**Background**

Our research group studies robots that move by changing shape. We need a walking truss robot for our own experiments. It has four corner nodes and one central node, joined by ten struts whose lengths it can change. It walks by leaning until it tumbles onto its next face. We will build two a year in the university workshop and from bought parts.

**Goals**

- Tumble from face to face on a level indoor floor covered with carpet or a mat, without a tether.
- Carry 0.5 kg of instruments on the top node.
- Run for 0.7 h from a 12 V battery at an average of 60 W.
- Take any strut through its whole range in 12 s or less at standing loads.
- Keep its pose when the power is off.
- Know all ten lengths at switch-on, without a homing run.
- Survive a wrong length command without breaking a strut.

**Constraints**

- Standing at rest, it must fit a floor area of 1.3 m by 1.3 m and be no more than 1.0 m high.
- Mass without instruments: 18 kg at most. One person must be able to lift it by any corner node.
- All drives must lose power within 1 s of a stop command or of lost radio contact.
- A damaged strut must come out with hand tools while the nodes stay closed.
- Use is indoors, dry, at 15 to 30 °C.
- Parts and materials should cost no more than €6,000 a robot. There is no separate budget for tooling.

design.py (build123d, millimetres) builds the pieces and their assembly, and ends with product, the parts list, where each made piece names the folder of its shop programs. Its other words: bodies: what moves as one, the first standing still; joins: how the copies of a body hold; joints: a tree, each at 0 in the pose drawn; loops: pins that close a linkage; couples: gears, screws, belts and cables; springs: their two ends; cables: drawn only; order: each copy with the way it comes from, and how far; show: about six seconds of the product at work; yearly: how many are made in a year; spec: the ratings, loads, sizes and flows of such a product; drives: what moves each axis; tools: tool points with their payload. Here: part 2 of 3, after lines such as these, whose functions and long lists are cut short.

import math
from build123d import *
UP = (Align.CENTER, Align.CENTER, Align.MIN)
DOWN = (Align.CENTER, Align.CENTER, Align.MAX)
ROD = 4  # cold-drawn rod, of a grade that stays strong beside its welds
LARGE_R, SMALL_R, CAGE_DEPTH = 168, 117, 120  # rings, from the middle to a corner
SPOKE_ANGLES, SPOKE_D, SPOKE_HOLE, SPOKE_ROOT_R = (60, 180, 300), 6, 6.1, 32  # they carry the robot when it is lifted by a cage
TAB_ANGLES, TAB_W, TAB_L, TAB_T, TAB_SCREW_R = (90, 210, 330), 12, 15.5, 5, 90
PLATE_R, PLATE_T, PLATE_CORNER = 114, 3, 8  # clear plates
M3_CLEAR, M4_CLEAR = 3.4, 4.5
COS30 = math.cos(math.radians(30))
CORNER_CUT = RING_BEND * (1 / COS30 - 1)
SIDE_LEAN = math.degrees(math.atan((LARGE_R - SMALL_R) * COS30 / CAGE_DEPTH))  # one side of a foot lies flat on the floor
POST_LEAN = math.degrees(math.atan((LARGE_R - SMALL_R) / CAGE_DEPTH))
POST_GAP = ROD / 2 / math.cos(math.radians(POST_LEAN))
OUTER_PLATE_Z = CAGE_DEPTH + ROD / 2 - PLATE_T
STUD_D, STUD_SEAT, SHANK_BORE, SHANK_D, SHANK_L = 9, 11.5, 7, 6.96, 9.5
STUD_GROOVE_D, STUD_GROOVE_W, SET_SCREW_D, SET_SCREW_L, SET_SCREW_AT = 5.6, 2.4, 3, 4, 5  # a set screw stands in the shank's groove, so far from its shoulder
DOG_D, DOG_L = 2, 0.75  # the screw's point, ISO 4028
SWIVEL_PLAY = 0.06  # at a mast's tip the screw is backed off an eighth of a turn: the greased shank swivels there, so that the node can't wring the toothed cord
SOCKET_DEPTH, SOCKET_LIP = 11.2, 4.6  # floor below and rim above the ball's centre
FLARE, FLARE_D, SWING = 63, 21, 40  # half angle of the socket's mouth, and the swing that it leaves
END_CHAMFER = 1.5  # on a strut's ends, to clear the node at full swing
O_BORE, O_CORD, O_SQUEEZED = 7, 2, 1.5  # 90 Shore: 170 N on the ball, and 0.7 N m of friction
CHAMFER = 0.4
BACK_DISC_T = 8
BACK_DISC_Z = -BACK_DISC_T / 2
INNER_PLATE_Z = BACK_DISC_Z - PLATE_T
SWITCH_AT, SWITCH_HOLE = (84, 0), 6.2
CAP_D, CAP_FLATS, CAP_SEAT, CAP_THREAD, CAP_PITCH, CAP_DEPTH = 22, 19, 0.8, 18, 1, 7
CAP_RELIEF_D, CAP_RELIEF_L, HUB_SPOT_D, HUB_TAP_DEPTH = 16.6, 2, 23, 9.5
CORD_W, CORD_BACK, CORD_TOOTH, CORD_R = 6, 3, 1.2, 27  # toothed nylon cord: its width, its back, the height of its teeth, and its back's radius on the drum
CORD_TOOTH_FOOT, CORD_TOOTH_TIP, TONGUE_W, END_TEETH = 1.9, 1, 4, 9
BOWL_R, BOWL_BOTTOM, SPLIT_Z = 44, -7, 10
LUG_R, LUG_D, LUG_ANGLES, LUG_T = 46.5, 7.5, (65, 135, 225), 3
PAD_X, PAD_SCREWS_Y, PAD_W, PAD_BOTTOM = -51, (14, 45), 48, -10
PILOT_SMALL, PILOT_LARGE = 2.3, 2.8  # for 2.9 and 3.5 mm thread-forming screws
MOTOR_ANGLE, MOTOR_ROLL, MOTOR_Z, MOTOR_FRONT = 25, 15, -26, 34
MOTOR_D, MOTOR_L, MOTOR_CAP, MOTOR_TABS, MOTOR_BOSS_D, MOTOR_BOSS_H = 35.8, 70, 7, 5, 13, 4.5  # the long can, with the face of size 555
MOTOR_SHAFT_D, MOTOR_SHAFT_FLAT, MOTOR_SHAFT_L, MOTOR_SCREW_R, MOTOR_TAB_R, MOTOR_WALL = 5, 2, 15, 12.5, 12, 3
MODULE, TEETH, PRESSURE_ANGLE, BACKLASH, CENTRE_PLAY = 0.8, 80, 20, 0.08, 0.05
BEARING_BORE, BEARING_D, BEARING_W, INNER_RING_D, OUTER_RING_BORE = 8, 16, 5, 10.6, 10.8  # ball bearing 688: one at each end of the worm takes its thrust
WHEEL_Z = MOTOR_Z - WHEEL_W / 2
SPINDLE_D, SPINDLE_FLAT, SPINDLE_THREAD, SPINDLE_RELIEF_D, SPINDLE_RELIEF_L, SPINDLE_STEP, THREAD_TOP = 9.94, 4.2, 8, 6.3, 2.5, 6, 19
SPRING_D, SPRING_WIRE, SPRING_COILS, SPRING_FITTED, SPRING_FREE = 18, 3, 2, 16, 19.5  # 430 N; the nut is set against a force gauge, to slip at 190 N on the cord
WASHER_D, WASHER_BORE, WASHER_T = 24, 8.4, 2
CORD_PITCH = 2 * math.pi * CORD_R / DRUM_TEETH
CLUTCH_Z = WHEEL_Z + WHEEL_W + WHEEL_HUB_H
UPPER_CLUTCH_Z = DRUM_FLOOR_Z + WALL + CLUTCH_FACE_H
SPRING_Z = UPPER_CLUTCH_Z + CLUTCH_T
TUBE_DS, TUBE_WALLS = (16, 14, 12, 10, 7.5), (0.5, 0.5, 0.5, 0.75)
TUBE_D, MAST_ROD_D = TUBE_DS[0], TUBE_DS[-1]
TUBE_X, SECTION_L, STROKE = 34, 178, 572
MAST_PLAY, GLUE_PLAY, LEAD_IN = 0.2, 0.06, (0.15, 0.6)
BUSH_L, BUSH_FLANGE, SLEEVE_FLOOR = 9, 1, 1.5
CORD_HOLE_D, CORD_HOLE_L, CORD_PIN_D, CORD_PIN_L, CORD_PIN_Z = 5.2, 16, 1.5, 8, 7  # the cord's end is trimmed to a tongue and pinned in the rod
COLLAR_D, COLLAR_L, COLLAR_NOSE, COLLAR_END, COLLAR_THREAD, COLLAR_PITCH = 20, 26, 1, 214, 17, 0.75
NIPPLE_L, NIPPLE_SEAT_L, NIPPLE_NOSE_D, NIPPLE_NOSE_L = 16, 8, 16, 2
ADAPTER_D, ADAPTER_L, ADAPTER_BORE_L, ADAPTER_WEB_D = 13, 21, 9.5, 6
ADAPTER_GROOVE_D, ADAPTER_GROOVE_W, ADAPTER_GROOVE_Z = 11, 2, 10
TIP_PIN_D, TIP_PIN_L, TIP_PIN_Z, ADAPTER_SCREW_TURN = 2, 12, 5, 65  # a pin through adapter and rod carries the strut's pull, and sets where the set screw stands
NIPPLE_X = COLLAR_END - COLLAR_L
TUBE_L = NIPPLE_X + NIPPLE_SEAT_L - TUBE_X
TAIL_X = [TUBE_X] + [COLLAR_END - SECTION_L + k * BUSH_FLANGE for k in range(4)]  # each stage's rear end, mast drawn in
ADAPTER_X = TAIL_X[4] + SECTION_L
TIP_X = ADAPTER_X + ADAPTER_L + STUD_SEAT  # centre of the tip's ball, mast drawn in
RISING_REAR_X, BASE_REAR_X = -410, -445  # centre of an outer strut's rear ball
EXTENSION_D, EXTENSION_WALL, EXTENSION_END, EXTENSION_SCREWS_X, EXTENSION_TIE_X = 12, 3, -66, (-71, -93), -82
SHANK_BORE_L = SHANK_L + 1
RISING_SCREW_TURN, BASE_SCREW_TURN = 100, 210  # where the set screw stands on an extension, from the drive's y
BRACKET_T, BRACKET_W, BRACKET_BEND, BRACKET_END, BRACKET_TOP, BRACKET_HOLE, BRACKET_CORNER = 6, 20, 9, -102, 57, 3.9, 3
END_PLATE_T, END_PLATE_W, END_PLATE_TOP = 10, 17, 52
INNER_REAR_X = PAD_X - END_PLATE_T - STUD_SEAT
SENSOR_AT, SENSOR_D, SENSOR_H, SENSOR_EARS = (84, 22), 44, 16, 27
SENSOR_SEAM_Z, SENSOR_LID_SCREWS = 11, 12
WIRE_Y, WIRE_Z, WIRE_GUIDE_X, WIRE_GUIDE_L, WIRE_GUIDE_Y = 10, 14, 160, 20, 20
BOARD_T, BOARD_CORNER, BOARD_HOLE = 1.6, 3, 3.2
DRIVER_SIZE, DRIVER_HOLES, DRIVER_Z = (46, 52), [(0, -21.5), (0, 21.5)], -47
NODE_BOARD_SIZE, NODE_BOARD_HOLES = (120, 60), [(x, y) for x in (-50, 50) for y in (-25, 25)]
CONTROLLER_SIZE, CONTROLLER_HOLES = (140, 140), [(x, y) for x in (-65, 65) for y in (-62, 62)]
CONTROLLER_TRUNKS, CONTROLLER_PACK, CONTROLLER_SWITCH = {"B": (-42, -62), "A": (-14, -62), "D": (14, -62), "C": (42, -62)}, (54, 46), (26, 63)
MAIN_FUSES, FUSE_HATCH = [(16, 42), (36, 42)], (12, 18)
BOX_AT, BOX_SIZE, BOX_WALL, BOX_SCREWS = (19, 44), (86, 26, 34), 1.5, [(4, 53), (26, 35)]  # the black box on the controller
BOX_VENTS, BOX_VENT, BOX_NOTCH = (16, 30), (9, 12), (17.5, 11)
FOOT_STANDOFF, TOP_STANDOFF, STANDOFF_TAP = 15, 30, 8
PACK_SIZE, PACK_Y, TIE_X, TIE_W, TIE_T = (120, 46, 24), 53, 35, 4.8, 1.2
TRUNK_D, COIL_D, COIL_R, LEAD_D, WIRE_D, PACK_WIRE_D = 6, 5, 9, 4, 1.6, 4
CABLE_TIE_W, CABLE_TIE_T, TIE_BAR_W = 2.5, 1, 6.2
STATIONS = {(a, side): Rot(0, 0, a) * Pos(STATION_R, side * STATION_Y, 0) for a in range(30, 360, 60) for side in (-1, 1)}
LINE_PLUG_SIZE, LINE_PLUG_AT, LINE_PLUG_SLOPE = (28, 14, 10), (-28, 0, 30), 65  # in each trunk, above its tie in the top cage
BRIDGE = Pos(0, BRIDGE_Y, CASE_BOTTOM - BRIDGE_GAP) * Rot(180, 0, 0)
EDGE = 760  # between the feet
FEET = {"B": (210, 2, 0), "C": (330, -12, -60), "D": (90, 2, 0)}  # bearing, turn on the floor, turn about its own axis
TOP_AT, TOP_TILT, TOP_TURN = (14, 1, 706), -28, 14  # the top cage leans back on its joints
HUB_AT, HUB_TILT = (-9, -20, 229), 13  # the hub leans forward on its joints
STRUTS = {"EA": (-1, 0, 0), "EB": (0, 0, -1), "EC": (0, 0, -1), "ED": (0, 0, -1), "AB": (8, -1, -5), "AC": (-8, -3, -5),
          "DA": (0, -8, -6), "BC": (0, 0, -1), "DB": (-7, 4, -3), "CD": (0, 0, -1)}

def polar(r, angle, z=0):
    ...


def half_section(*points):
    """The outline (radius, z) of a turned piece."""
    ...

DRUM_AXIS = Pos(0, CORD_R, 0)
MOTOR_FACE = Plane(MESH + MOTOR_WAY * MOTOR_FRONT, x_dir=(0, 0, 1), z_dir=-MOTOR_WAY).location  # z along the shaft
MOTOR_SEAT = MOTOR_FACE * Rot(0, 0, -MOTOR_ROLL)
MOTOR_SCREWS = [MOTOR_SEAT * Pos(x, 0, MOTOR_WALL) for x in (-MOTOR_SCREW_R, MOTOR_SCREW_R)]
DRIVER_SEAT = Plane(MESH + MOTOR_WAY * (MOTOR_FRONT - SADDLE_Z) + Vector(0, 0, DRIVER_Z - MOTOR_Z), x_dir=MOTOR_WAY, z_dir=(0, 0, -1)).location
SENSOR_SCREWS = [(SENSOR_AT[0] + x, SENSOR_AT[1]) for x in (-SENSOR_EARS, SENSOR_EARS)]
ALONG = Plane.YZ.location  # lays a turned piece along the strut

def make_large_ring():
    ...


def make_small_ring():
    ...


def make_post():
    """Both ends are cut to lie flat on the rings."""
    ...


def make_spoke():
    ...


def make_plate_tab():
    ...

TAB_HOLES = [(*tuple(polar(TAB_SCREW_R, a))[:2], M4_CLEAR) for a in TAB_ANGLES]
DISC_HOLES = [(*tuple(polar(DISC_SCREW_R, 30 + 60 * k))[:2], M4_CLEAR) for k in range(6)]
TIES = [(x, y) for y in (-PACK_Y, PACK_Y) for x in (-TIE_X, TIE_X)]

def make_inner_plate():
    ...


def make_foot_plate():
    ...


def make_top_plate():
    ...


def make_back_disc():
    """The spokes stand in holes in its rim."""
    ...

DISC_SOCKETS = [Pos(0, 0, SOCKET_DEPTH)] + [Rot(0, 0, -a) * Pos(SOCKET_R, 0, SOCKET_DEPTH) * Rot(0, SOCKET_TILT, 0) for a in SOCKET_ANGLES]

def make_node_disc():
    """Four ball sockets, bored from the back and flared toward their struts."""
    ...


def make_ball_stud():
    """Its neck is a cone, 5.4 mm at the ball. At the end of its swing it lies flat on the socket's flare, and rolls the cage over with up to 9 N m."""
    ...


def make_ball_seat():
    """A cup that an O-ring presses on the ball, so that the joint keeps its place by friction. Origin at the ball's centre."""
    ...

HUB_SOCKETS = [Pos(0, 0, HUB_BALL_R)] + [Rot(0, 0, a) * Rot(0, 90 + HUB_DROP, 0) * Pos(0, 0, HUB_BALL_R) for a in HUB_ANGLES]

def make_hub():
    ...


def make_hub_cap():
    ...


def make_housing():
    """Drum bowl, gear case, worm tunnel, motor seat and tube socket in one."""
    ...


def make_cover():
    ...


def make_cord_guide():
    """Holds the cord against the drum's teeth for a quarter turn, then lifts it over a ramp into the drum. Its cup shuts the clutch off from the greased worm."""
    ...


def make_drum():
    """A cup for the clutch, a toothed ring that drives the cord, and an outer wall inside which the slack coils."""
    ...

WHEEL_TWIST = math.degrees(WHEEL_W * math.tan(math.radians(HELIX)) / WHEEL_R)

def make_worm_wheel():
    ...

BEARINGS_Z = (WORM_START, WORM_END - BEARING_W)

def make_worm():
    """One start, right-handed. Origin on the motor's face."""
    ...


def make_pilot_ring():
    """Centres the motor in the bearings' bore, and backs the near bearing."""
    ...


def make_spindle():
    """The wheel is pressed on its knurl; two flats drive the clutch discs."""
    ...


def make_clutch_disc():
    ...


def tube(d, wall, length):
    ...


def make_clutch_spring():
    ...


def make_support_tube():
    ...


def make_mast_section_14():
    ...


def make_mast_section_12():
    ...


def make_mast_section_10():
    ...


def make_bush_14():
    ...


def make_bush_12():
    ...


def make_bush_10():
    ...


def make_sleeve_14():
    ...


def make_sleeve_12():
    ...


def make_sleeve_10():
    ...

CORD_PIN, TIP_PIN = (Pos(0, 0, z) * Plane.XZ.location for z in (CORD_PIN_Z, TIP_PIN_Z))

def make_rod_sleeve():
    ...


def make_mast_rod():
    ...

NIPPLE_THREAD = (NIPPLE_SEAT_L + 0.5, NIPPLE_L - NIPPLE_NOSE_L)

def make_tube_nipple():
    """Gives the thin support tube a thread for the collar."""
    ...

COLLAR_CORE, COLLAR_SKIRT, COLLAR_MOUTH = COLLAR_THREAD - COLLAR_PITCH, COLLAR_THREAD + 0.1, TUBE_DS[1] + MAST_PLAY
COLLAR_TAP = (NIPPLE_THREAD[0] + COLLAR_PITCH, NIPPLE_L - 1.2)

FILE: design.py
def make_collar():
    """Guides and stops the first section. With it unscrewed, the mast and its cord draw out at the front."""
    with BuildPart() as collar:
        revolve(half_section((COLLAR_SKIRT / 2, 0), (COLLAR_D / 2, 0), (COLLAR_D / 2, COLLAR_L - COLLAR_NOSE), (COLLAR_D / 2 - COLLAR_NOSE, COLLAR_L),
                             (COLLAR_MOUTH / 2, COLLAR_L), (COLLAR_MOUTH / 2, NIPPLE_L), (COLLAR_CORE / 2, NIPPLE_L), (COLLAR_CORE / 2, COLLAR_TAP[1]),
                             (COLLAR_THREAD / 2, COLLAR_TAP[1]), (COLLAR_THREAD / 2, COLLAR_TAP[0]), (COLLAR_SKIRT / 2, COLLAR_TAP[0])), Axis.Z)
    return collar.part


def make_wire_guide():
    """A block with a saddle that is bonded to the side of the support tube."""
    with BuildPart() as guide:
        with BuildSketch():
            with Locations((0, -TUBE_D / 3)):
                RectangleRounded(WIRE_GUIDE_Y, WIRE_Z + TUBE_D / 3 + 3, 3, align=(Align.MIN, Align.MIN))
            Circle((TUBE_D + GLUE_PLAY) / 2, mode=Mode.SUBTRACT)
        extrude(amount=WIRE_GUIDE_L)
        with Locations((WIRE_Y, WIRE_Z, WIRE_GUIDE_L)):
            Hole(1.25)
    return guide.part


def set_screw_seat(z, turn=0):
    """On a turned piece's axis, with z along its set screw."""
    return Rot(0, 0, turn) * Pos(0, 0, z) * Plane.YZ.location


ADAPTER_BORE = MAST_ROD_D + GLUE_PLAY
ADAPTER_SCREW, END_PLATE_SCREW = set_screw_seat(ADAPTER_L - SET_SCREW_AT, ADAPTER_SCREW_TURN), set_screw_seat(SET_SCREW_AT, 180)


def make_tip_adapter():
    """Joins the rod to its ball stud, holds the loop of the sensor's wire in a groove, and pushes the sections home."""
    with BuildPart() as adapter:
        Cylinder(ADAPTER_D / 2, ADAPTER_L, align=UP)
        Cylinder(ADAPTER_BORE / 2, ADAPTER_BORE_L, align=UP, mode=Mode.SUBTRACT)
        with Locations((0, 0, ADAPTER_L)):
            CounterBoreHole(ADAPTER_WEB_D / 2, SHANK_BORE / 2, SHANK_BORE_L)
        rims = lambda end: adapter.edges().filter_by(GeomType.CIRCLE).group_by(Axis.Z)[end].sort_by(SortBy.RADIUS)
        chamfer(rims(-1)[-1], END_CHAMFER)
        chamfer([*rims(0), rims(-1)[0]], CHAMFER)
        with BuildSketch(Plane.XZ):
            with Locations((ADAPTER_GROOVE_D / 2, ADAPTER_GROOVE_Z)):
                Rectangle(ADAPTER_D, ADAPTER_GROOVE_W, align=(Align.MIN, Align.CENTER))
        revolve(axis=Axis.Z, mode=Mode.SUBTRACT)
        with Locations(ADAPTER_SCREW):
            Cylinder(SET_SCREW_D / 2, ADAPTER_D, align=UP, mode=Mode.SUBTRACT)  # M3
        with Locations(TIP_PIN):
            Cylinder(TIP_PIN_D / 2, TUBE_D, mode=Mode.SUBTRACT)
    return adapter.part


def extension(rear_x, screw_turn):
    start = rear_x + STUD_SEAT
    with BuildPart() as rod:
        add(tube(EXTENSION_D, EXTENSION_WALL, EXTENSION_END - start))
        chamfer(rod.edges().filter_by(GeomType.CIRCLE).group_by(Axis.Z)[0].sort_by(SortBy.RADIUS)[-1], END_CHAMFER)
        with Locations(Rot(180, 0, 0)):
            CounterSinkHole(SHANK_BORE / 2, SHANK_BORE / 2 + CHAMFER, SHANK_BORE_L, counter_sink_angle=90)
        with Locations(set_screw_seat(SET_SCREW_AT, screw_turn)):
            Cylinder(SET_SCREW_D / 2, EXTENSION_D, align=UP, mode=Mode.SUBTRACT)  # M3
        with Locations(*(Pos(0, 0, x - start) * Plane.YZ.location for x in EXTENSION_SCREWS_X)):
            Cylinder(2, 2 * EXTENSION_D, mode=Mode.SUBTRACT)  # M4
    return rod.part


def make_rising_extension():
    return extension(RISING_REAR_X, RISING_SCREW_TURN)


def make_base_extension():
    return extension(BASE_REAR_X, BASE_SCREW_TURN)


BRACKET_FOOT = -EXTENSION_D / 2 - BRACKET_T


def make_bracket():
    with BuildPart() as bracket:
        with BuildSketch() as side:
            Polygon((BRACKET_END, BRACKET_FOOT), (PAD_X, BRACKET_FOOT), (PAD_X, BRACKET_TOP), (PAD_X - BRACKET_T, BRACKET_TOP), (PAD_X - BRACKET_T, -EXTENSION_D / 2),
                    (BRACKET_END, -EXTENSION_D / 2), align=None)
            fillet(side.vertices().sort_by_distance((PAD_X - BRACKET_T, -EXTENSION_D / 2))[0], BRACKET_BEND)
            fillet(side.vertices().sort_by_distance((PAD_X, BRACKET_FOOT))[0], BRACKET_BEND + BRACKET_T)
        extrude(amount=BRACKET_W / 2, both=True)
        fillet(bracket.edges().filter_by(Axis.X).group_by(Axis.Y)[-1] + bracket.edges().filter_by(Axis.Y).group_by(Axis.X)[0], BRACKET_CORNER)
        with Locations(*(Pos(PAD_X, y, 0) * ALONG for y in PAD_SCREWS_Y)):
            Hole(BRACKET_HOLE / 2, 2 * BRACKET_T)
        with Locations(*(Pos(x, BRACKET_FOOT, 0) * Plane.XZ.location for x in EXTENSION_SCREWS_X)):
            Hole(M4_CLEAR / 2, 2 * BRACKET_T)
    return bracket.part


def make_end_plate():
    with BuildPart() as plate:
        with BuildSketch():
            with Locations((-END_PLATE_W / 2, 0)):
                SlotOverall(END_PLATE_TOP + END_PLATE_W / 2, END_PLATE_W, align=(Align.MIN, Align.CENTER))
            with Locations(*((y, 0) for y in PAD_SCREWS_Y)):
                Circle(BRACKET_HOLE / 2, mode=Mode.SUBTRACT)
        extrude(amount=END_PLATE_T)
        with Locations(Rot(180, 0, 0)):
            CounterSinkHole(SHANK_BORE / 2, SHANK_BORE / 2 + CHAMFER, counter_sink_angle=90)
        with Locations(END_PLATE_SCREW):
            Cylinder(SET_SCREW_D / 2, END_PLATE_W, align=UP, mode=Mode.SUBTRACT)  # M3
    return plate.part


# ---- Boards

def bare_board(size, holes):
    with BuildPart() as board:
        with BuildSketch():
            RectangleRounded(*size, BOARD_CORNER)
            with Locations(*holes):
                Circle(BOARD_HOLE / 2, mode=Mode.SUBTRACT)
        extrude(amount=BOARD_T)
    return board.part


def make_driver_board():
    return bare_board(DRIVER_SIZE, DRIVER_HOLES)


def make_foot_board():
    return bare_board(NODE_BOARD_SIZE, NODE_BOARD_HOLES)


def make_top_board():
    return bare_board(NODE_BOARD_SIZE, NODE_BOARD_HOLES)


def make_controller_board():
    return bare_board(CONTROLLER_SIZE, CONTROLLER_HOLES + NODE_BOARD_HOLES + BOX_SCREWS)


def make_controller_box():
    """Covers the packs' socket and the copper before the fuses. Origin on the controller's face."""
    length, width, height = BOX_SIZE
    with BuildPart() as box:
        with Locations(BOX_AT):
            Box(length, width, height, align=UP)
        fillet(box.edges().filter_by(Axis.Z) + box.edges().group_by(Axis.Z)[-1], BOX_WALL)
        with Locations(BOX_AT):
            Box(length - 2 * BOX_WALL, width - 2 * BOX_WALL, height - BOX_WALL, align=UP, mode=Mode.SUBTRACT)
        with Locations(*BOX_SCREWS):
            Cylinder(LUG_D / 2, 10, align=UP)
            Cylinder(PILOT_SMALL / 2, 10, align=UP, mode=Mode.SUBTRACT)
        with Locations((BOX_AT[0] + length / 2, CONTROLLER_PACK[1])):
            Box(4 * BOX_WALL, *BOX_NOTCH, align=UP, mode=Mode.SUBTRACT)
        with Locations(*((x, y, height) for x, y in MAIN_FUSES)):
            Box(*FUSE_HATCH, 4 * BOX_WALL, mode=Mode.SUBTRACT)
        with Locations(*((x, BOX_AT[1] + width / 2, 2 * height / 3) for x in BOX_VENTS)):
            Box(BOX_VENT[0], 4 * BOX_WALL, BOX_VENT[1], mode=Mode.SUBTRACT)
    return box.part


# ---- Bought parts

def make_motor():
    with BuildPart() as motor:
        Cylinder(MOTOR_D / 2, MOTOR_L - MOTOR_CAP, align=DOWN)
        fillet(motor.edges().sort_by(Axis.Z)[-1], 1.2)
        Cylinder(MOTOR_D / 2 - 0.5, MOTOR_L, align=DOWN)
        Cylinder(MOTOR_BOSS_D / 2, MOTOR_BOSS_H, align=UP)
        Cylinder(MOTOR_SHAFT_D / 2 + 0.02, 2 * MOTOR_BOSS_H + 2, mode=Mode.SUBTRACT)
        with Locations((0, 0, -MOTOR_L)):
            Cylinder(MOTOR_BOSS_D / 2, MOTOR_TABS / 2, align=DOWN)
            with GridLocations(0, 2 * MOTOR_TAB_R, 1, 2):
                Box(3.6, 0.5, MOTOR_TABS, align=DOWN)
        with GridLocations(2 * MOTOR_SCREW_R, 0, 2, 1):
            Cylinder(1.5, 4, align=DOWN, mode=Mode.SUBTRACT)  # M3
    return motor.part


def make_motor_shaft():
    with BuildPart() as shaft:
        with Locations((0, 0, MOTOR_SHAFT_L)):
            Cylinder(MOTOR_SHAFT_D / 2, MOTOR_SHAFT_L + MOTOR_BOSS_H + 0.9, align=DOWN)
        chamfer(shaft.edges().sort_by(Axis.Z)[-1], CHAMFER)
        with Locations((MOTOR_SHAFT_FLAT, 0, MOTOR_BOSS_H)):
            Box(MOTOR_SHAFT_D, MOTOR_SHAFT_D, MOTOR_SHAFT_L, align=(Align.MIN, Align.CENTER, Align.MIN), mode=Mode.SUBTRACT)
    return shaft.part


def make_bearing_inner_ring():
    return tube(INNER_RING_D, (INNER_RING_D - BEARING_BORE) / 2, BEARING_W)


def make_bearing_outer_ring():
    """With its balls and shields."""
    with BuildPart() as ring_:
        add(tube(BEARING_D, (BEARING_D - OUTER_RING_BORE) / 2, BEARING_W))
        with Locations((0, 0, 0), (0, 0, BEARING_W)):
            Cylinder(6.7, 0.6, mode=Mode.SUBTRACT)
    return ring_.part


def make_toothed_cord():
    """Its end in the rod, with the origin on the rod's tail."""
    # The length that winds on and off the drum is drawn among the cables
    with BuildPart() as cord:
        with Locations((0, 0, -SLEEVE_FLOOR)):
            Box(CORD_BACK, TONGUE_W, SLEEVE_FLOOR + CORD_HOLE_L, align=UP)
            Box(CORD_BACK, CORD_W, END_TEETH * CORD_PITCH, align=DOWN)
        with BuildSketch(Plane.XZ):
            with Locations(*((CORD_BACK / 2, -SLEEVE_FLOOR - (k + 0.5) * CORD_PITCH) for k in range(END_TEETH))):
                Polygon((0, -CORD_TOOTH_FOOT / 2), (CORD_TOOTH, -CORD_TOOTH_TIP / 2), (CORD_TOOTH, CORD_TOOTH_TIP / 2), (0, CORD_TOOTH_FOOT / 2), align=None)
        extrude(amount=CORD_W / 2, both=True)
        with Locations(CORD_PIN):
            Cylinder(CORD_PIN_D / 2, TUBE_D, mode=Mode.SUBTRACT)
    return cord.part


def spring_pin(d, length, taper):
    with BuildPart() as pin:
        Cylinder(d / 2, length, align=DOWN)
        chamfer(pin.edges().filter_by(GeomType.CIRCLE), taper, 0.1 * d)
        Cylinder(0.3 * d, length, align=DOWN, mode=Mode.SUBTRACT)
        with Locations((0, -d / 2, 0)):
            Box(0.12 * d, d, length, align=DOWN, mode=Mode.SUBTRACT)
    return pin.part


def make_cord_pin():
    return spring_pin(CORD_PIN_D, CORD_PIN_L, 0.35)


def make_tip_pin():
    return spring_pin(TIP_PIN_D, TIP_PIN_L, 0.45)


SENSOR_OUTLET = Vector(SENSOR_D / 2 + 4, WIRE_Y - SENSOR_AT[1], WIRE_Z - SPLIT_Z)


def make_length_sensor():
    with BuildPart() as sensor:
        Cylinder(SENSOR_D / 2, SENSOR_H, align=UP)
        fillet(sensor.edges().sort_by(Axis.Z)[-1], 2)
        with BuildSketch(Plane.XZ):  # the lid's seam, and the wells of its two screws
            with Locations((SENSOR_D / 2, SENSOR_SEAM_Z)):
                Rectangle(1, 0.6)
        revolve(axis=Axis.Z, mode=Mode.SUBTRACT)
        with Locations(*((0, y, SENSOR_H) for y in (-SENSOR_LID_SCREWS, SENSOR_LID_SCREWS))):
            CounterBoreHole(1, 2.5, 1, 2.5)
        with BuildSketch():
            SlotCenterToCenter(2 * SENSOR_EARS, 9)
            with GridLocations(2 * SENSOR_EARS, 0, 2, 1):
                Circle(BOARD_HOLE / 2, mode=Mode.SUBTRACT)
        extrude(amount=LUG_T)
        with Locations(Pos(SENSOR_OUTLET) * ALONG):
            Cylinder(3, 12, align=DOWN)
    return sensor.part


def make_pack():
    with BuildPart() as pack:
        Box(*PACK_SIZE, align=DOWN)
        fillet(pack.edges().filter_by(Axis.Y), PACK_SIZE[2] / 2 - 2)
    return pack.part


def make_pack_tie():
    with BuildPart() as tie:
        with BuildSketch(Plane.YZ):
            with Locations((0, (PLATE_T - PACK_SIZE[2]) / 2)):
                RectangleRounded(PACK_SIZE[1] + 2 * TIE_T, PACK_SIZE[2] + PLATE_T + 2 * TIE_T, TIE_T)
                Rectangle(PACK_SIZE[1], PACK_SIZE[2] + PLATE_T, mode=Mode.SUBTRACT)
        extrude(amount=TIE_W / 2, both=True)
        with Locations((0, -PACK_SIZE[1] / 2 - 3, -PACK_SIZE[2] / 2)):
            Box(8, 6, 7)
    return tie.part


def make_cable_tie():
    """Round a bar as thick as a plate, and a cable on top of it."""
    with BuildPart() as tie:
        with BuildSketch(Plane.YZ):
            with Locations((0, (PLATE_T + TRUNK_D) / 2)):
                RectangleRounded(TIE_BAR_W + 2 * CABLE_TIE_T, PLATE_T + TRUNK_D + 2 * CABLE_TIE_T, CABLE_TIE_T)
                Rectangle(TIE_BAR_W, PLATE_T + TRUNK_D, mode=Mode.SUBTRACT)
        extrude(amount=CABLE_TIE_W / 2, both=True)
        with Locations((0, TIE_BAR_W / 2, PLATE_T + TRUNK_D)):
            Box(4.5, 3.5, 4, align=(Align.CENTER, Align.MIN, Align.CENTER))
    return tie.part


LEAD_R, TURN_R = EXTENSION_D / 2 + LEAD_D / 2 + 0.8, EXTENSION_D / 2 + TRUNK_D  # where leads and trunks wind round an extension


def make_bracket_tie():
    """Round the bracket's foot, the extension and the lead beside it."""
    with BuildSketch() as bundle:
        with Locations((BRACKET_FOOT, 0)):
            Rectangle(BRACKET_T, BRACKET_W, align=(Align.MIN, Align.CENTER))
        r, lead = EXTENSION_D / 2, LEAD_R + LEAD_D / 2
        Polygon((-r, -BRACKET_W / 2), (-LEAD_D / 2, -lead), (LEAD_D / 2, -lead), (r, -r / 3), (r, r / 2), (r / 2, r), (-r, BRACKET_W / 2), align=None)
    with BuildPart() as tie:
        with BuildSketch():
            offset(bundle.sketch, CABLE_TIE_T)
            add(bundle.sketch, mode=Mode.SUBTRACT)
        extrude(amount=CABLE_TIE_W / 2, both=True)
        with Locations((BRACKET_FOOT, 0, 0)):
            Box(3.5, 4, 4.5, align=(Align.MAX, Align.CENTER, Align.CENTER))
    return tie.part


def make_line_plug():
    """Plug and socket, latched."""
    length, width, height = LINE_PLUG_SIZE
    with BuildPart() as plug_:
        Box(length, width, height)
        Box(length / 3, width + 2, height + 2)
        with Locations((0, 0, height / 2)):
            Box(length / 2, width / 4, 3.5, align=UP)
        Cylinder(TRUNK_D / 2, length, rotation=(0, 90, 0), mode=Mode.SUBTRACT)
    return plug_.part


def make_main_switch():
    with BuildPart() as switch:
        revolve(half_section((0, -PLATE_T), (3, -PLATE_T), (3, 5), (1.35, 5), (1.65, 13.5), (1, 14.7), (0, 14.7)), Axis.Z)
        with Locations((0, 0, -PLATE_T)):
            Box(13, 8, 10, align=DOWN)
            with GridLocations(4.6, 0, 3, 1):
                Box(0.8, 0.8, 15, align=DOWN)
    return switch.part


def make_switch_nut():
    with BuildPart() as nut:
        with BuildSketch():
            RegularPolygon(4, 6, major_radius=False)
            Circle(3, mode=Mode.SUBTRACT)
        extrude(amount=2)
    return nut.part


def make_o_ring():
    with BuildPart() as ring_:
        Torus((O_BORE + O_CORD) / 2, O_CORD / 2)
    return ring_.part


def make_clutch_washer():
    return tube(WASHER_D, (WASHER_D - WASHER_BORE) / 2, WASHER_T)


def make_clutch_nut():
    with BuildPart() as nut:
        with BuildSketch():
            RegularPolygon(6.5, 6, major_radius=False)
        extrude(amount=6.8)
        Cylinder(6.1, 9.2, align=UP)
        Hole(SPINDLE_THREAD / 2)
    return nut.part


def standoff(length, flats=5.5):
    tap = min(STANDOFF_TAP, length / 2)
    with BuildPart() as part:
        Cylinder(0.59 * flats, length, align=UP)
        chamfer(part.edges().filter_by(GeomType.CIRCLE), 0.08 * flats)
        with BuildSketch():
            RegularPolygon(flats / 2, 6, major_radius=False, rotation=30)
        extrude(amount=length, mode=Mode.INTERSECT)
        with Locations((0, 0, 0), (0, 0, length - tap)):
            Cylinder(1.5, tap, align=UP, mode=Mode.SUBTRACT)  # M3
    return part.part


def socket_screw(d, length, head_d, head_h, key, crown):
    with BuildPart() as screw:
        revolve(half_section((0, -length), (d / 2 - 0.4, -length), (d / 2, 0.4 - length), (d / 2, 0), (head_d / 2, 0), (head_d / 2, head_h - crown),
                             (head_d / 2 - crown / 4, head_h - crown / 2), (head_d / 2 - crown, head_h), (0, head_h)), Axis.Z)
        with BuildSketch(Plane.XY.offset(head_h)):
            RegularPolygon(key / 2, 6, major_radius=False)
        extrude(amount=-0.6 * head_h, mode=Mode.SUBTRACT)
    return screw.part


def make_set_screw():
    with BuildPart() as screw:
        Cylinder(SET_SCREW_D / 2, SET_SCREW_L - DOG_L, align=DOWN)
        chamfer(screw.edges().sort_by(Axis.Z)[0], 0.12 * SET_SCREW_D)
        Cylinder(DOG_D / 2, SET_SCREW_L, align=DOWN)
        with BuildSketch():
            RegularPolygon(SET_SCREW_D / 4, 6, major_radius=False)
        extrude(amount=-SET_SCREW_D / 2, mode=Mode.SUBTRACT)
    return screw.part


def tapping_screw(d, length):
    head_r, head_h = 0.95 * d, 0.83 * d
    with BuildPart() as screw:
        revolve(half_section((0, -length), (0.1 * d, -length), (d / 2, 0.8 * d - length), (d / 2, 0), (head_r, 0), (head_r, 0.58 * head_h), (0.65 * head_r, head_h), (0, head_h)), Axis.Z)
        with Locations(Pos(0, 0, head_h), Pos(0, 0, head_h) * Rot(0, 0, 90)):
            Box(d, 0.22 * d, head_h / 2, align=DOWN, mode=Mode.SUBTRACT)
    return screw.part


# ---- Places of the nodes and struts

def foot_place(bearing, turn, spin):
    height = LARGE_R * COS30 * math.cos(math.radians(SIDE_LEAN)) + ROD / 2
    return Pos(polar(EDGE / math.sqrt(3), bearing, height)) * Rot(0, 0, bearing + turn + 90) * Rot(90 + SIDE_LEAN, 0, 0), Rot(0, 0, spin)


NODE = {"A": Pos(TOP_AT) * Rot(0, 0, TOP_TURN) * Rot(TOP_TILT, 0, 0), **{n: foot_place(*f)[0] for n, f in FEET.items()}}
CAGE = {"A": NODE["A"], **{n: NODE[n] * foot_place(*f)[1] for n, f in FEET.items()}}
CORNERS = list(NODE)
FLIP = Rot(180, 0, 0)
DISC = {n: NODE[n] * Pos(0, 0, INNER_PLATE_Z) * FLIP for n in CORNERS}
HUB = Pos(HUB_AT) * Rot(HUB_TILT, 0, 0)
# The nodes that each node's sockets face, in the order of DISC_SOCKETS and HUB_SOCKETS
NEIGHBOURS = {"A": "EDBC", "B": "EADC", "C": "EABD", "D": "EACB", "E": "ABCD"}
SOCKET = {n + o: (HUB * HUB_SOCKETS[k] if n == "E" else DISC[n] * Pos(DISC_SOCKETS[k].position)) for n, others in NEIGHBOURS.items() for k, o in enumerate(others)}
WAY = {end: (SOCKET[end[::-1]].position - SOCKET[end].position).normalized() for end in SOCKET}
INNER, RISING, BASE = list(STRUTS)[:4], list(STRUTS)[4:7], list(STRUTS)[7:]
OUTER = RISING + BASE
REAR_X = {s: x for group, x in ((INNER, INNER_REAR_X), (RISING, RISING_REAR_X), (BASE, BASE_REAR_X)) for s in group}
DRIVE = {s: Plane(SOCKET[s].position - WAY[s] * REAR_X[s], x_dir=WAY[s], z_dir=WAY[s].cross(Vector(side))).location for s, side in STRUTS.items()}
OUT = {s: (SOCKET[s[::-1]].position - SOCKET[s].position).length + REAR_X[s] - TIP_X for s in STRUTS}  # how far each mast stands out


def mast(s, stage, x):
    """The place, in strut s, of a turned piece on that stage (0 the support tube, 4 the rod), at x when the mast is drawn in."""
    return DRIVE[s] * Pos(x + OUT[s] * stage / 4, 0, 0) * ALONG


def in_masts(stage, x, place=Pos()):
    return [mast(s, stage, x) * place for s in STRUTS]


HALF_TURNED = ("EB", "EC", "ED", "AB", "DB")  # these adapters are pinned the other way round, so that a key reaches each set screw between the other struts of its node
ADAPTER = {s: mast(s, 4, ADAPTER_X) * Rot(0, 0, 180 if s in HALF_TURNED else 0) for s in STRUTS}
REAR_SCREW = {s: seat for group, seat in ((INNER, END_PLATE_SCREW), (RISING, set_screw_seat(SET_SCREW_AT, RISING_SCREW_TURN)),
                                          (BASE, set_screw_seat(SET_SCREW_AT, BASE_SCREW_TURN))) for s in group}
SET_SCREW = {end: (mast(end, 0, REAR_X[end] + STUD_SEAT) * REAR_SCREW[end] if end in STRUTS else ADAPTER[end[::-1]] * ADAPTER_SCREW) *
             Pos(0, 0, STUD_GROOVE_D / 2 + SET_SCREW_L + (0 if end in STRUTS else SWIVEL_PLAY)) for end in SOCKET}


def in_drives(*places, struts=STRUTS):
    return [DRIVE[s] * place for s in struts for place in places]


def in_cages(*places):
    return [CAGE[n] * place for n in CORNERS for place in places]


OUTER_PLATE = {n: CAGE[n] * Rot(0, 0, 0 if n == "A" else 120) * Pos(0, 0, OUTER_PLATE_Z) for n in CORNERS}
CONTROLLER = OUTER_PLATE["A"] * FLIP * Pos(0, 0, TOP_STANDOFF)
NODE_BOARD = {"A": CONTROLLER * Pos(0, 0, BOARD_T + TOP_STANDOFF), **{n: OUTER_PLATE[n] * FLIP * Pos(0, 0, FOOT_STANDOFF) for n in FEET}}
# Each standoff: its node, the board that it carries, its hole, its length, and the thickness of what it stands on
STANDOFFS = [("A", CONTROLLER, hole, TOP_STANDOFF, PLATE_T) for hole in CONTROLLER_HOLES] + [
    ("A", NODE_BOARD["A"], hole, TOP_STANDOFF, BOARD_T) for hole in NODE_BOARD_HOLES] + [
    (n, NODE_BOARD[n], hole, FOOT_STANDOFF, PLATE_T) for n in FEET for hole in NODE_BOARD_HOLES]
PACKS = [OUTER_PLATE["A"] * Pos(0, y, 0) for y in (-PACK_Y, PACK_Y)]
SWITCH = CAGE["A"] * Pos(*SWITCH_AT, INNER_PLATE_Z) * FLIP
POSTS = [Rot(0, 0, 60 * k) * Pos(LARGE_R - CORNER_CUT, 0, 0) * Rot(0, -POST_LEAN, 0) * Pos(0, 0, POST_GAP) for k in range(6)]
ON_SPINDLE = lambda z: DRUM_AXIS * Pos(0, 0, z)
PAD_SCREWS = lambda thickness: [Pos(PAD_X - thickness, y, 0) * ALONG * FLIP for y in PAD_SCREWS_Y]
HOUSING_SCREWS = [*(DRUM_AXIS * Pos(polar(LUG_R, a, SPLIT_Z + LUG_T)) for a in LUG_ANGLES), *(Pos(x, y, SPLIT_Z + LUG_T) for x, y in SENSOR_SCREWS),
                  *(DRIVER_SEAT * Pos(x, y, BOARD_T) for x, y in DRIVER_HOLES)]
# The station at which each cable leaves a cage: a trunk toward the named node, or a lead to the named strut
EXITS = {"A": {"B": (150, 1), "AB": (150, -1), "C": (30, -1), "AC": (30, 1), "D": (90, -1), "EA": (90, 1)},
         "B": {"A": (90, -1), "BC": (330, 1), "EB": (150, 1)},
         "C": {"A": (150, 1), "CD": (30, -1), "EC": (210, -1)},
         "D": {"A": (90, -1), "DA": (90, 1), "DB": (330, 1), "ED": (270, -1)}}
CAGE_TIES = {(n, to): CAGE[n] * Pos(0, 0, INNER_PLATE_Z) * STATIONS[station] for n, exits in EXITS.items() for to, station in exits.items()}
LINE_PLUGS = {("A", n): CAGE_TIES["A", n] * Pos(LINE_PLUG_AT) * Rot(0, LINE_PLUG_SLOPE, 0) for n in FEET}


def copies(piece, places):
    return [place * piece for place in places]


if __name__ == "__main__":
    assembly = Compound(children=[
        *copies(make_large_ring(), in_cages(Pos())),  # Large ring
        *copies(make_small_ring(), in_cages(Pos(0, 0, CAGE_DEPTH))),  # Small ring
        *copies(make_post(), in_cages(*POSTS)),  # Post
        *copies(make_spoke(), in_cages(*(Rot(0, 0, a) * Pos(SPOKE_ROOT_R, 0, 0) for a in SPOKE_ANGLES))),  # Spoke
        *copies(make_plate_tab(), in_cages(*(Rot(0, 0, a) * Pos(TAB_SCREW_R, 0, OUTER_PLATE_Z - TAB_T) for a in TAB_ANGLES))),  # Plate tab
        OUTER_PLATE["A"] * make_top_plate(),  # Top plate-1
        *copies(make_foot_plate(), [OUTER_PLATE[n] for n in FEET]),  # Foot plate
        *copies(socket_screw(4, 8, 7.6, 2.2, 2.5, 1.9), in_cages(*(Pos(x, y, OUTER_PLATE_Z + PLATE_T) for x, y, _ in TAB_HOLES))),  # Plate screw
        *copies(make_inner_plate(), in_cages(Pos(0, 0, INNER_PLATE_Z))),  # Inner plate
        *copies(make_back_disc(), in_cages(Pos(0, 0, BACK_DISC_Z))),  # Back disc
        *copies(make_node_disc(), DISC.values()),  # Node disc

        *copies(socket_screw(4, 16, 7.6, 2.2, 2.5, 1.9), in_cages(*(Pos(x, y, BACK_DISC_Z + BACK_DISC_T) for x, y, _ in DISC_HOLES))),  # Node screw
        HUB * make_hub(),  # Hub-1
        *copies(make_hub_cap(), [SOCKET[s] for s in INNER]),  # Hub cap
        *copies(make_ball_stud(), [Plane(SOCKET[end].position, z_dir=WAY[end]).location for end in SOCKET]),  # Ball stud
        *copies(make_set_screw(), SET_SCREW.values()),  # Stud screw
        *copies(make_ball_seat(), SOCKET.values()),  # Ball seat
        *copies(make_o_ring(), [place * Pos(0, 0, O_SQUEEZED / 2 - SOCKET_DEPTH) for place in SOCKET.values()]),  # Seat O-ring
        *copies(make_housing(), in_drives(Pos())),  # Housing
        *copies(make_cover(), in_drives(DRUM_AXIS)),  # Cover
        *copies(make_cord_guide(), in_drives(DRUM_AXIS)),  # Cord guide
        *copies(make_motor(), in_drives(MOTOR_SEAT)),  # Motor
        *copies(make_motor_shaft(), in_drives(MOTOR_FACE)),  # Motor shaft
        *copies(socket_screw(3, 6, 5.5, 3, 2.5, 0.3), in_drives(*MOTOR_SCREWS)),  # Motor screw
        *copies(make_pilot_ring(), in_drives(MOTOR_FACE)),  # Pilot ring
        *copies(make_worm(), in_drives(MOTOR_FACE)),  # Worm
        *copies(make_bearing_inner_ring(), in_drives(*(MOTOR_FACE * Pos(0, 0, z) for z in BEARINGS_Z))),  # Bearing inner ring
        *copies(make_bearing_outer_ring(), in_drives(*(MOTOR_FACE * Pos(0, 0, z) for z in BEARINGS_Z))),  # Bearing outer ring
        *copies(make_worm_wheel(), in_drives(ON_SPINDLE(WHEEL_Z) * Rot(0, 0, MOTOR_ANGLE - 90 - WHEEL_TWIST / 2))),  # Worm wheel
        *copies(make_spindle(), in_drives(DRUM_AXIS)),  # Spindle
        *copies(make_clutch_disc(), in_drives(ON_SPINDLE(CLUTCH_Z), ON_SPINDLE(UPPER_CLUTCH_Z))),  # Clutch disc
        *copies(make_drum(), in_drives(DRUM_AXIS)),  # Drum
        *copies(make_clutch_spring(), in_drives(ON_SPINDLE(SPRING_Z))),  # Clutch spring
        *copies(make_clutch_washer(), in_drives(ON_SPINDLE(SPRING_Z + SPRING_FITTED))),  # Clutch washer
        *copies(make_clutch_nut(), in_drives(ON_SPINDLE(SPRING_Z + SPRING_FITTED + WASHER_T))),  # Clutch nut
        *copies(make_length_sensor(), in_drives(Pos(*SENSOR_AT, SPLIT_Z))),  # Length sensor
        *copies(make_driver_board(), in_drives(DRIVER_SEAT)),  # Driver board
        *copies(tapping_screw(2.9, 9.5), in_drives(*HOUSING_SCREWS)),  # Housing screw
        *copies(make_support_tube(), in_masts(0, TUBE_X)),  # Support tube
        *copies(make_wire_guide(), in_masts(0, WIRE_GUIDE_X)),  # Wire guide
        *copies(make_tube_nipple(), in_masts(0, NIPPLE_X)),  # Tube nipple
        *copies(make_collar(), in_masts(0, NIPPLE_X)),  # Collar
        *copies(make_mast_section_14(), in_masts(1, TAIL_X[1])),  # Mast section 14
        *copies(make_mast_section_12(), in_masts(2, TAIL_X[2])),  # Mast section 12
        *copies(make_mast_section_10(), in_masts(3, TAIL_X[3])),  # Mast section 10
        *copies(make_mast_rod(), in_masts(4, TAIL_X[4])),  # Mast rod
        *copies(make_bush_14(), in_masts(1, TAIL_X[1] + SECTION_L)),  # Bush 14
        *copies(make_bush_12(), in_masts(2, TAIL_X[2] + SECTION_L)),  # Bush 12
        *copies(make_bush_10(), in_masts(3, TAIL_X[3] + SECTION_L)),  # Bush 10
        *copies(make_sleeve_14(), in_masts(1, TAIL_X[1])),  # Sleeve 14
        *copies(make_sleeve_12(), in_masts(2, TAIL_X[2])),  # Sleeve 12
        *copies(make_sleeve_10(), in_masts(3, TAIL_X[3])),  # Sleeve 10
        *copies(make_rod_sleeve(), in_masts(4, TAIL_X[4])),  # Rod sleeve
        *copies(make_toothed_cord(), in_masts(4, TAIL_X[4])),  # Toothed cord
        *copies(make_cord_pin(), in_masts(4, TAIL_X[4], CORD_PIN * Pos(0, 0, CORD_PIN_L / 2))),  # Cord pin
        *copies(make_tip_adapter(), ADAPTER.values()),  # Tip adapter
        *copies(make_tip_pin(), in_masts(4, ADAPTER_X, TIP_PIN * Pos(0, 0, TIP_PIN_L / 2))),  # Tip pin
        *copies(make_end_plate(), in_drives(Pos(PAD_X - END_PLATE_T, 0, 0) * ALONG, struts=INNER)),  # End plate
        *copies(tapping_screw(3.5, 19), in_drives(*PAD_SCREWS(END_PLATE_T), struts=INNER)),  # End plate screw
        *copies(make_rising_extension(), [mast(s, 0, RISING_REAR_X + STUD_SEAT) for s in RISING]),  # Rising extension
        *copies(make_base_extension(), [mast(s, 0, BASE_REAR_X + STUD_SEAT) for s in BASE]),  # Base extension
        *copies(make_bracket(), in_drives(Pos(), struts=OUTER)),  # Bracket
        *copies(tapping_screw(3.5, 16), in_drives(*PAD_SCREWS(BRACKET_T), struts=OUTER)),  # Bracket screw
        *copies(socket_screw(4, 20, 7, 4, 3, 0.4), in_drives(*(Pos(x, BRACKET_FOOT, 0) * Plane.XZ.location for x in EXTENSION_SCREWS_X), struts=OUTER)),  # Extension screw
        *copies(make_bracket_tie(), [mast(s, 0, EXTENSION_TIE_X) for s in OUTER]),  # Bracket tie
        CONTROLLER * make_controller_board(),  # Controller board-1
        CONTROLLER * Pos(0, 0, BOARD_T) * make_controller_box(),  # Controller box-1
        *copies(tapping_screw(2.9, 9.5), [CONTROLLER * Pos(at) * FLIP for at in BOX_SCREWS]),  # Box screw
        NODE_BOARD["A"] * make_top_board(),  # Top board-1
        *copies(make_foot_board(), [NODE_BOARD[n] for n in FEET]),  # Foot board
        *copies(standoff(TOP_STANDOFF), [board * Pos(*hole, -length) for n, board, hole, length, _ in STANDOFFS if n == "A"]),  # Top standoff
        *copies(standoff(FOOT_STANDOFF), [board * Pos(*hole, -length) for n, board, hole, length, _ in STANDOFFS if n != "A"]),  # Foot standoff
        *copies(socket_screw(3, 8, 5.7, 1.65, 2, 1.4), [board * place for _, board, hole, length, base in STANDOFFS
                                                        for place in (Pos(*hole, BOARD_T), Pos(*hole, -length - base) * FLIP)]),  # Board screw
        *copies(make_pack(), PACKS),  # Battery pack
        *copies(make_pack_tie(), [OUTER_PLATE["A"] * Pos(x, y, 0) for x, y in TIES]),  # Pack tie
        *copies(make_cable_tie(), in_drives(BRIDGE) + list(CAGE_TIES.values())),  # Cable tie
        *copies(make_line_plug(), LINE_PLUGS.values()),  # Line plug
        SWITCH * make_main_switch(),  # Main switch-1
        SWITCH * make_switch_nut(),  # Switch nut-1
    ])

# ---- Pieces

ALUMINIUM, STEEL, STAINLESS, TUBING = "aluminium 6061-T6", "mild steel S235", "stainless steel 303", "stainless steel 304"
STRONG_ALUMINIUM, CAGE_PAINT = "aluminium 7075-T6", "#38322a paint"
MOUTHS, TAILS = ["Tube nipple", "Bush 14", "Bush 12", "Bush 10"], ["Sleeve 14", "Sleeve 12", "Sleeve 10", "Rod sleeve"]
MADE = {
    **dict.fromkeys(["Large ring", "Small ring", "Post", "Spoke"], ("structural steel S355", CAGE_PAINT)),
    "Plate tab": (STEEL, CAGE_PAINT),
    **dict.fromkeys(["Top plate", "Foot plate", "Inner plate"], ("PC", "clear")),
    **dict.fromkeys(["Back disc", "Hub", "Pilot ring", "Tip adapter", "End plate", "Rising extension", "Base extension"], (ALUMINIUM, "aluminium")),
    "Worm": (STAINLESS, "stainless steel"),
    **dict.fromkeys(["Spindle", "Clutch disc"], (STRONG_ALUMINIUM, "hard anodised aluminium")),
    **dict.fromkeys(["Housing", "Cover", "Wire guide", "Controller box"], ("PA12", "black plastic")),
    **dict.fromkeys(["Cord guide", "Drum"], ("PA12", "white plastic")),
    **dict.fromkeys(["Ball seat", "Worm wheel"], ("acetal (POM)", "white plastic")),
    **dict.fromkeys(["Support tube", "Mast section 14", "Mast section 12", "Mast section 10"], (TUBING, "stainless steel")),
    **dict.fromkeys(["Mast rod", "Node disc"], (STRONG_ALUMINIUM, "aluminium")),
    **dict.fromkeys(["Driver board", "Controller board", "Top board"], ("FR4", "black plastic")),
    "Foot board": ("FR4", "#1f9c80 plastic"),
    "Ball stud": ("alloy steel 42CrMo4", "zinc steel"),
    **dict.fromkeys(["Hub cap", *MOUTHS, *TAILS], ("brass C360", "brass")),
    "Collar": ("acetal (POM)", "black plastic"),
    "Clutch spring": ("spring steel", "blackened steel"),
    "Bracket": ("aluminium 5052-H32", "aluminium"),
}
MOTOR = "brushed DC motor 36 x 70, 12 V, 2600 rpm free, 0.075 N m at 2 A, stall 0.25 N m at 6 A, 5 mm D shaft, with thermal cut-out and suppression capacitors"


def tapped(d, pitch, start, end):
    return {"male": False, "d": d, "pitch": pitch, "from": start, "to": end}


def threaded(d, pitch, start, end):
    return {"male": True, "d": d, "pitch": pitch, "from": [0, 0, start], "to": [0, 0, end]}


def bought_standoff(length, grams):
    tap = min(STANDOFF_TAP, length / 2)
    return {"bought": f"hexagon standoff M3 x {length}, female-female, 5.5 across flats, brass", "material": "brass", "finish": "brass", "grams": grams,
            "threads": [tapped(3, 0.5, [0, 0, 0], [0, 0, tap]), tapped(3, 0.5, [0, 0, length], [0, 0, length - tap])]}


BOUGHT = {
    "Motor": {"bought": MOTOR, "material": "steel", "finish": "zinc steel", "grams": 260,
              "threads": [tapped(3, 0.5, [x, 0, 0], [x, 0, -4]) for x in (-MOTOR_SCREW_R, MOTOR_SCREW_R)]},
    "Motor shaft": {"bought": MOTOR, "material": "steel", "finish": "steel", "grams": 3},
    "Bearing inner ring": {"bought": "BEARING 688"},  # ordered as 688-2Z/C3
    "Bearing outer ring": {"bought": "BEARING 688"},
    "Toothed cord": {"bought": "flexible rack 6 x 4.2, stub teeth of module 1, nylon, cut to 700 mm", "material": "PA6", "finish": "white plastic", "grams": 0.9},
    "Cord pin": {"bought": "slotted spring pin ISO 8752 1.5 x 8, heavy duty, 1.58 kN", "material": "spring steel", "finish": "oiled spring steel", "grams": 0.066, "flexible": True},
    "Tip pin": {"bought": "slotted spring pin ISO 8752 2 x 12, heavy duty, 2.82 kN", "material": "spring steel", "finish": "oiled spring steel", "grams": 0.18, "flexible": True},
    "Length sensor": {"bought": "draw-wire potentiometer 10k, 750 mm", "material": "PC", "finish": "#b9bcc2 plastic", "grams": 50},
    "Battery pack": {"bought": "NiMH battery pack, 5 sub-C cells, 6 V 4.2 Ah", "material": "steel", "finish": "#9cc4e4 plastic", "grams": 350},
    "Pack tie": {"bought": "cable tie 4.8 x 200, nylon, 220 N", "material": "PA6", "finish": "black plastic", "grams": 1.3, "flexible": True},
    "Cable tie": {"bought": "cable tie 2.5 x 100, nylon, 80 N", "material": "PA6", "finish": "black plastic", "grams": 0.2, "flexible": True},
    "Bracket tie": {"bought": "cable tie 2.5 x 100, nylon, 80 N", "material": "PA6", "finish": "white plastic", "grams": 0.3, "flexible": True},
    "Line plug": {"bought": "wire-to-wire connector pair, 6 ways on a 4.2 mm pitch, 9 A a contact", "material": "PA6", "finish": "white plastic", "grams": 5},
    "Top standoff": bought_standoff(TOP_STANDOFF, 5.3),
    "Foot standoff": bought_standoff(FOOT_STANDOFF, 2.6),
    "Clutch washer": {"bought": "large or penny washer ISO7093 M8, 24 x 2, zinc steel", "material": "steel", "finish": "zinc steel", "grams": 6.2},
    "Clutch nut": {"bought": "ISO7040 M8"},
    "Seat O-ring": {"bought": "ORING 7x2", "material": "rubber NBR, 90 Shore A"},
    "Main switch": {"bought": "miniature toggle switch, on-on, 3 A, bush M6 x 0.75", "material": "brass", "finish": "nickel", "grams": 4, "threads": [threaded(6, 0.75, -2.5, 5)]},
    "Switch nut": {"bought": "panel nut M6 x 0.75, 8 across flats", "material": "brass", "finish": "nickel", "grams": 0.5, "threads": [tapped(6, 0.75, [0, 0, 0], [0, 0, 2])]},
    # Machine screws, set screws and hub caps are locked by a nylon patch, as liquid thread lock would crack the clear plates.
    "Plate screw": {"bought": "ISO7380 M4x8"},
    "Node screw": {"bought": "ISO7380 M4x16"},
    "Extension screw": {"bought": "ISO4762 M4x20"},
    "Stud screw": {"bought": "set screw with dog point, ISO 4028 M3 x 4, 45H, with nylon patch", "material": "steel", "finish": "blackened steel", "grams": 0.14,
                   "threads": [threaded(SET_SCREW_D, 0.5, 0, DOG_L - SET_SCREW_L)]},
    "Box screw": {"bought": "TAPPING 2.9x9.5"},
    "Board screw": {"bought": "ISO7380 M3x8"},
    "Motor screw": {"bought": "ISO4762 M3x6"},
    "Housing screw": {"bought": "TAPPING 2.9x9.5"},
    "Bracket screw": {"bought": "TAPPING 3.5x16"},
    "End plate screw": {"bought": "TAPPING 3.5x19"},
}
pieces = {name: {"folder": name.lower().replace(" ", "_"), "material": material, "finish": finish} for name, (material, finish) in MADE.items()} | BOUGHT
pieces["Tube nipple"]["threads"] = [threaded(COLLAR_THREAD, COLLAR_PITCH, *NIPPLE_THREAD)]
pieces["Collar"]["threads"] = [tapped(COLLAR_THREAD, COLLAR_PITCH, *([0, 0, z] for z in COLLAR_TAP))]
pieces["Hub cap"]["threads"] = [threaded(CAP_THREAD, CAP_PITCH, CAP_SEAT - CAP_RELIEF_L, -CAP_DEPTH)]
pieces["Hub"]["threads"] = [tapped(CAP_THREAD, CAP_PITCH, *(list((socket * Pos(0, 0, z)).position) for z in (CAP_SEAT, CAP_SEAT - HUB_TAP_DEPTH))) for socket in HUB_SOCKETS]


# ---- Bodies and joints


def xyz(vector):
    return [round(c, 3) for c in vector]


def nth(piece, k, each=1):
    """The copies of a piece that belong to the k-th node or strut."""
    return [f"{piece}-{k * each + i + 1}" for i in range(each)]


def at_end(piece, end):
    return f"{piece}-{list(SOCKET).index(end) + 1}"


def of(s, piece):
    return f"{piece}-{list(STRUTS).index(s) + 1}"


def cage_ties(n):
    return [f"Cable tie-{len(STRUTS) + k + 1}" for k, (node, _) in enumerate(CAGE_TIES) if node == n]


TUBES = ["Support tube", *(f"Mast section {d}" for d in TUBE_DS[1:4]), "Mast rod"]
STAGES = {s: [f"{s} drive", *(f"{s} section {d}" for d in TUBE_DS[1:4]), f"{s} rod"] for s in STRUTS}
BODY = {"E": "hub", "A": "top", "B": "left foot", "C": "right foot", "D": "rear foot"}
bodies = {body: [at_end(piece, n + o) for o in NEIGHBOURS[n] for piece in ("Ball seat", "Seat O-ring")] for n, body in BODY.items()}
bodies["hub"] += ["Hub-1", *nth("Hub cap", 0, 4)]
bodies["top"] += ["Top plate-1", "Controller board-1", "Top board-1", "Main switch-1", "Switch nut-1", *nth("Top standoff", 0, 8), *nth("Board screw", 0, 16),
                  *nth("Battery pack", 0, 2), *nth("Pack tie", 0, 4), "Controller box-1", *nth("Box screw", 0, 2), *nth("Line plug", 0, 3)]
joins = [[tie, f"Battery pack-{k // 2 + 1}", "tie"] for k, tie in enumerate(nth("Pack tie", 0, 4))] + [[tie, "Top plate-1", "tie"] for tie in nth("Pack tie", 0, 4)]
joints, loops, couples, drives, springs = [], [], [], [], []

for k, n in enumerate(CORNERS):
    for piece, each in (("Large ring", 1), ("Small ring", 1), ("Post", 6), ("Spoke", 3), ("Plate tab", 3), ("Plate screw", 3), ("Inner plate", 1),
                        ("Back disc", 1), ("Node disc", 1), ("Node screw", 6)):
        bodies[BODY[n]] += nth(piece, k, each)
    if n in FEET:
        bodies[BODY[n]] += [f"Foot plate-{k}", f"Foot board-{k}", *nth("Foot standoff", k - 1, 4), *nth("Board screw", k + 1, 8)]
    bodies[BODY[n]] += cage_ties(n)
    joins += [[tie, f"Inner plate-{k + 1}", "tie"] for tie in cage_ties(n)] + [[copy, f"Back disc-{k + 1}", "glue"] for copy in nth("Spoke", k, 3)]
    joins += [[copy, f"Large ring-{k + 1}", "weld"] for copy in nth("Post", k, 6) + nth("Spoke", k, 3)]
    joins += [[copy, f"Small ring-{k + 1}", "weld"] for copy in nth("Post", k, 6) + nth("Plate tab", k, 3)]


def socket_axis(end):
    """The way a socket's mouth faces."""
    return Plane(SOCKET[end] if end[0] == "E" else DISC[end[0]] * DISC_SOCKETS[NEIGHBOURS[end[0]].index(end[1])]).z_dir


def ball_axes(s):
    """The axes of tilt and lean of a strut's ball joints."""
    tilt = WAY[s].cross(min((Vector(1, 0, 0), Vector(0, 1, 0), Vector(0, 0, 1)), key=lambda axis: abs(axis.dot(WAY[s])))).normalized()
    return tilt, WAY[s].cross(tilt)


RUN_OUT = 30  # the outer struts stand almost closed, so the truss grows by this much before its nodes can swivel fully


def ball_joint(name, on, moves, s, end):
    """Its ranges end where the stud's neck meets the flare of its socket. A foot swivels that far only off the floor."""
    opening, ranges = socket_axis(end), {}
    for word, axis in zip(("tilt", "lean"), ball_axes(s)):
        along, across = opening.dot(WAY[end]), opening.dot(axis.cross(WAY[s]))
        middle, half = math.atan2(across, along), math.acos(math.cos(math.radians(SWING)) / math.hypot(along, across))
        ranges[word] = [math.ceil(math.degrees(middle - half)), math.floor(math.degrees(middle + half))]
    return {"name": name, "type": "ball", "on": on, "moves": moves, "at": xyz(SOCKET[end].position), "axis": xyz(WAY[s]), "range": ranges,
            "after": dict.fromkeys(INNER, RUN_OUT), "lifted": True, "holds_by": [at_end("Ball seat", end), at_end("Ball stud", end)]}


for k, s in enumerate(STRUTS):
    drive, rod, frame = STAGES[s][0], STAGES[s][4], Plane(DRIVE[s])
    for stage, body in enumerate(STAGES[s]):
        bonded = [of(s, piece) for piece in MOUTHS[stage:stage + 1] + TAILS[max(stage - 1, 0):stage]]  # with retaining compound
        bodies[body] = [of(s, TUBES[stage]), *bonded]
        joins += [[copy, of(s, TUBES[stage]), "glue"] for copy in bonded]
    bodies[drive] += [*(of(s, piece) for piece in ("Housing", "Cover", "Cord guide", "Motor", "Pilot ring", "Length sensor", "Driver board", "Wire guide", "Collar", "Cable tie")),
                      *nth("Bearing outer ring", k, 2), *nth("Motor screw", k, 2), *nth("Housing screw", k, len(HOUSING_SCREWS)), at_end("Ball stud", s), at_end("Stud screw", s)]
    if s in INNER:
        bodies[drive] += [of(s, "End plate"), *nth("End plate screw", k, 2)]
    else:
        bodies[drive] += [f"Rising extension-{RISING.index(s) + 1}" if s in RISING else f"Base extension-{BASE.index(s) + 1}",
                          *(copy for piece, each in (("Bracket", 1), ("Bracket screw", 2), ("Extension screw", 2), ("Bracket tie", 1)) for copy in nth(piece, OUTER.index(s), each))]
        joins.append([*nth("Bracket tie", OUTER.index(s)), *nth("Bracket", OUTER.index(s)), "tie"])
    bodies[rod] += [of(s, "Toothed cord"), of(s, "Cord pin"), of(s, "Tip adapter"), of(s, "Tip pin"), at_end("Ball stud", s[::-1]), at_end("Stud screw", s[::-1])]
    bodies[f"{s} worm"] = [of(s, "Motor shaft"), of(s, "Worm"), *nth("Bearing inner ring", k, 2)]
    bodies[f"{s} drum"] = [*(of(s, piece) for piece in ("Worm wheel", "Spindle", "Drum", "Clutch spring", "Clutch washer", "Clutch nut")), *nth("Clutch disc", k, 2)]
    joins += [[of(s, a), of(s, b), how] for a, b, how in (
        ("Support tube", "Housing", "glue"), ("Wire guide", "Support tube", "glue"), ("Tip adapter", "Mast rod", "glue"), ("Cable tie", "Housing", "tie"),
        ("Cord pin", "Mast rod", "press"), ("Tip pin", "Mast rod", "press"), ("Worm wheel", "Spindle", "press"))]
    joins += [[copy, of(s, seat), "press"] for ring_, seat in (("Bearing inner ring", "Worm"), ("Bearing outer ring", "Housing")) for copy in nth(ring_, k, 2)]

    joints.append(ball_joint(f"{s} root", BODY[s[0]], drive, s, s))
    for stage in (4, 1, 2, 3):
        name = s if stage == 4 else STAGES[s][stage]
        joints.append({"name": name, "type": "slide", "on": drive, "moves": STAGES[s][stage], "at": xyz(mast(s, 0, TUBE_X + TUBE_L).position), "axis": xyz(WAY[s]),
                       "range": [round(end * stage / 4, 3) for end in (-OUT[s], STROKE - OUT[s])]})
        if stage < 4:  # the sections share the stroke evenly
            couples.append({"follows": name, "drive": s, "ratio": stage / 4, "cable": True})
    joints += [{"name": f"{s} drum", "type": "hinge", "on": drive, "moves": f"{s} drum", "at": xyz((DRIVE[s] * DRUM_AXIS).position), "axis": xyz(frame.z_dir)},
               {"name": f"{s} worm", "type": "hinge", "on": drive, "moves": f"{s} worm", "at": xyz((DRIVE[s] * MOTOR_FACE).position),
                "axis": xyz(Plane(DRIVE[s] * MOTOR_FACE).z_dir)}]
    couples += [{"follows": f"{s} drum", "drive": s, "ratio": math.degrees(1 / CORD_R), "cable": True},
                {"follows": f"{s} worm", "drive": f"{s} drum", "ratio": TEETH, "between": [of(s, "Worm"), of(s, "Worm wheel")]}]
    low, high = ([f"{s} drum", xyz((DRIVE[s] * ON_SPINDLE(z)).position)] for z in (SPRING_Z, SPRING_Z + SPRING_FITTED))
    springs.append({"copy": of(s, "Clutch spring"), "from": low, "to": high})
    # Worm, journals, cord and mast run in PTFE grease (friction 0.1); the clutch is dry. 0.075 N m x 80 x 0.41 (worm and journals) / 27 mm = 91 N on the cord at 2 A.
    # The clutch carries 2 faces x 0.32 x 430 N x 18.5 mm / 27 mm = 190 N.
    # At full stretch the cord, rubbing in the tubes, brings 84 N of the 91 to the tip, and 168 N of the clutch's 190. 90 mm/s free, 63 at the rated force.
    # The limits come in this order: the clutch slips at 190 N (0.157 N m, 3.9 A), the driver holds 210 N (4.3 A), and the longest strut, with its housing, buckles at 290 N.
    # With cables and payload, on a slippery floor, a strut carries 27 N standing and 146 N (BC) at the end of the reach. Lengths that don't fit together bind the
    # truss, and a truss drawn nearly flat asks more than the clutch carries: the controller keeps out of both.
    drives.append({"joint": s, "by": [of(s, "Motor"), of(s, "Motor shaft")], "rated": 75, "peak": 165, "speed": 90})
    if s in INNER:
        joints.append(ball_joint(f"{s} tip", rod, BODY[s[1]], s, s[::-1]))
    else:
        loops.append({"between": [rod, BODY[s[1]]], "type": "ball", "at": xyz(SOCKET[s[::-1]].position), "axis": xyz(WAY[s])})
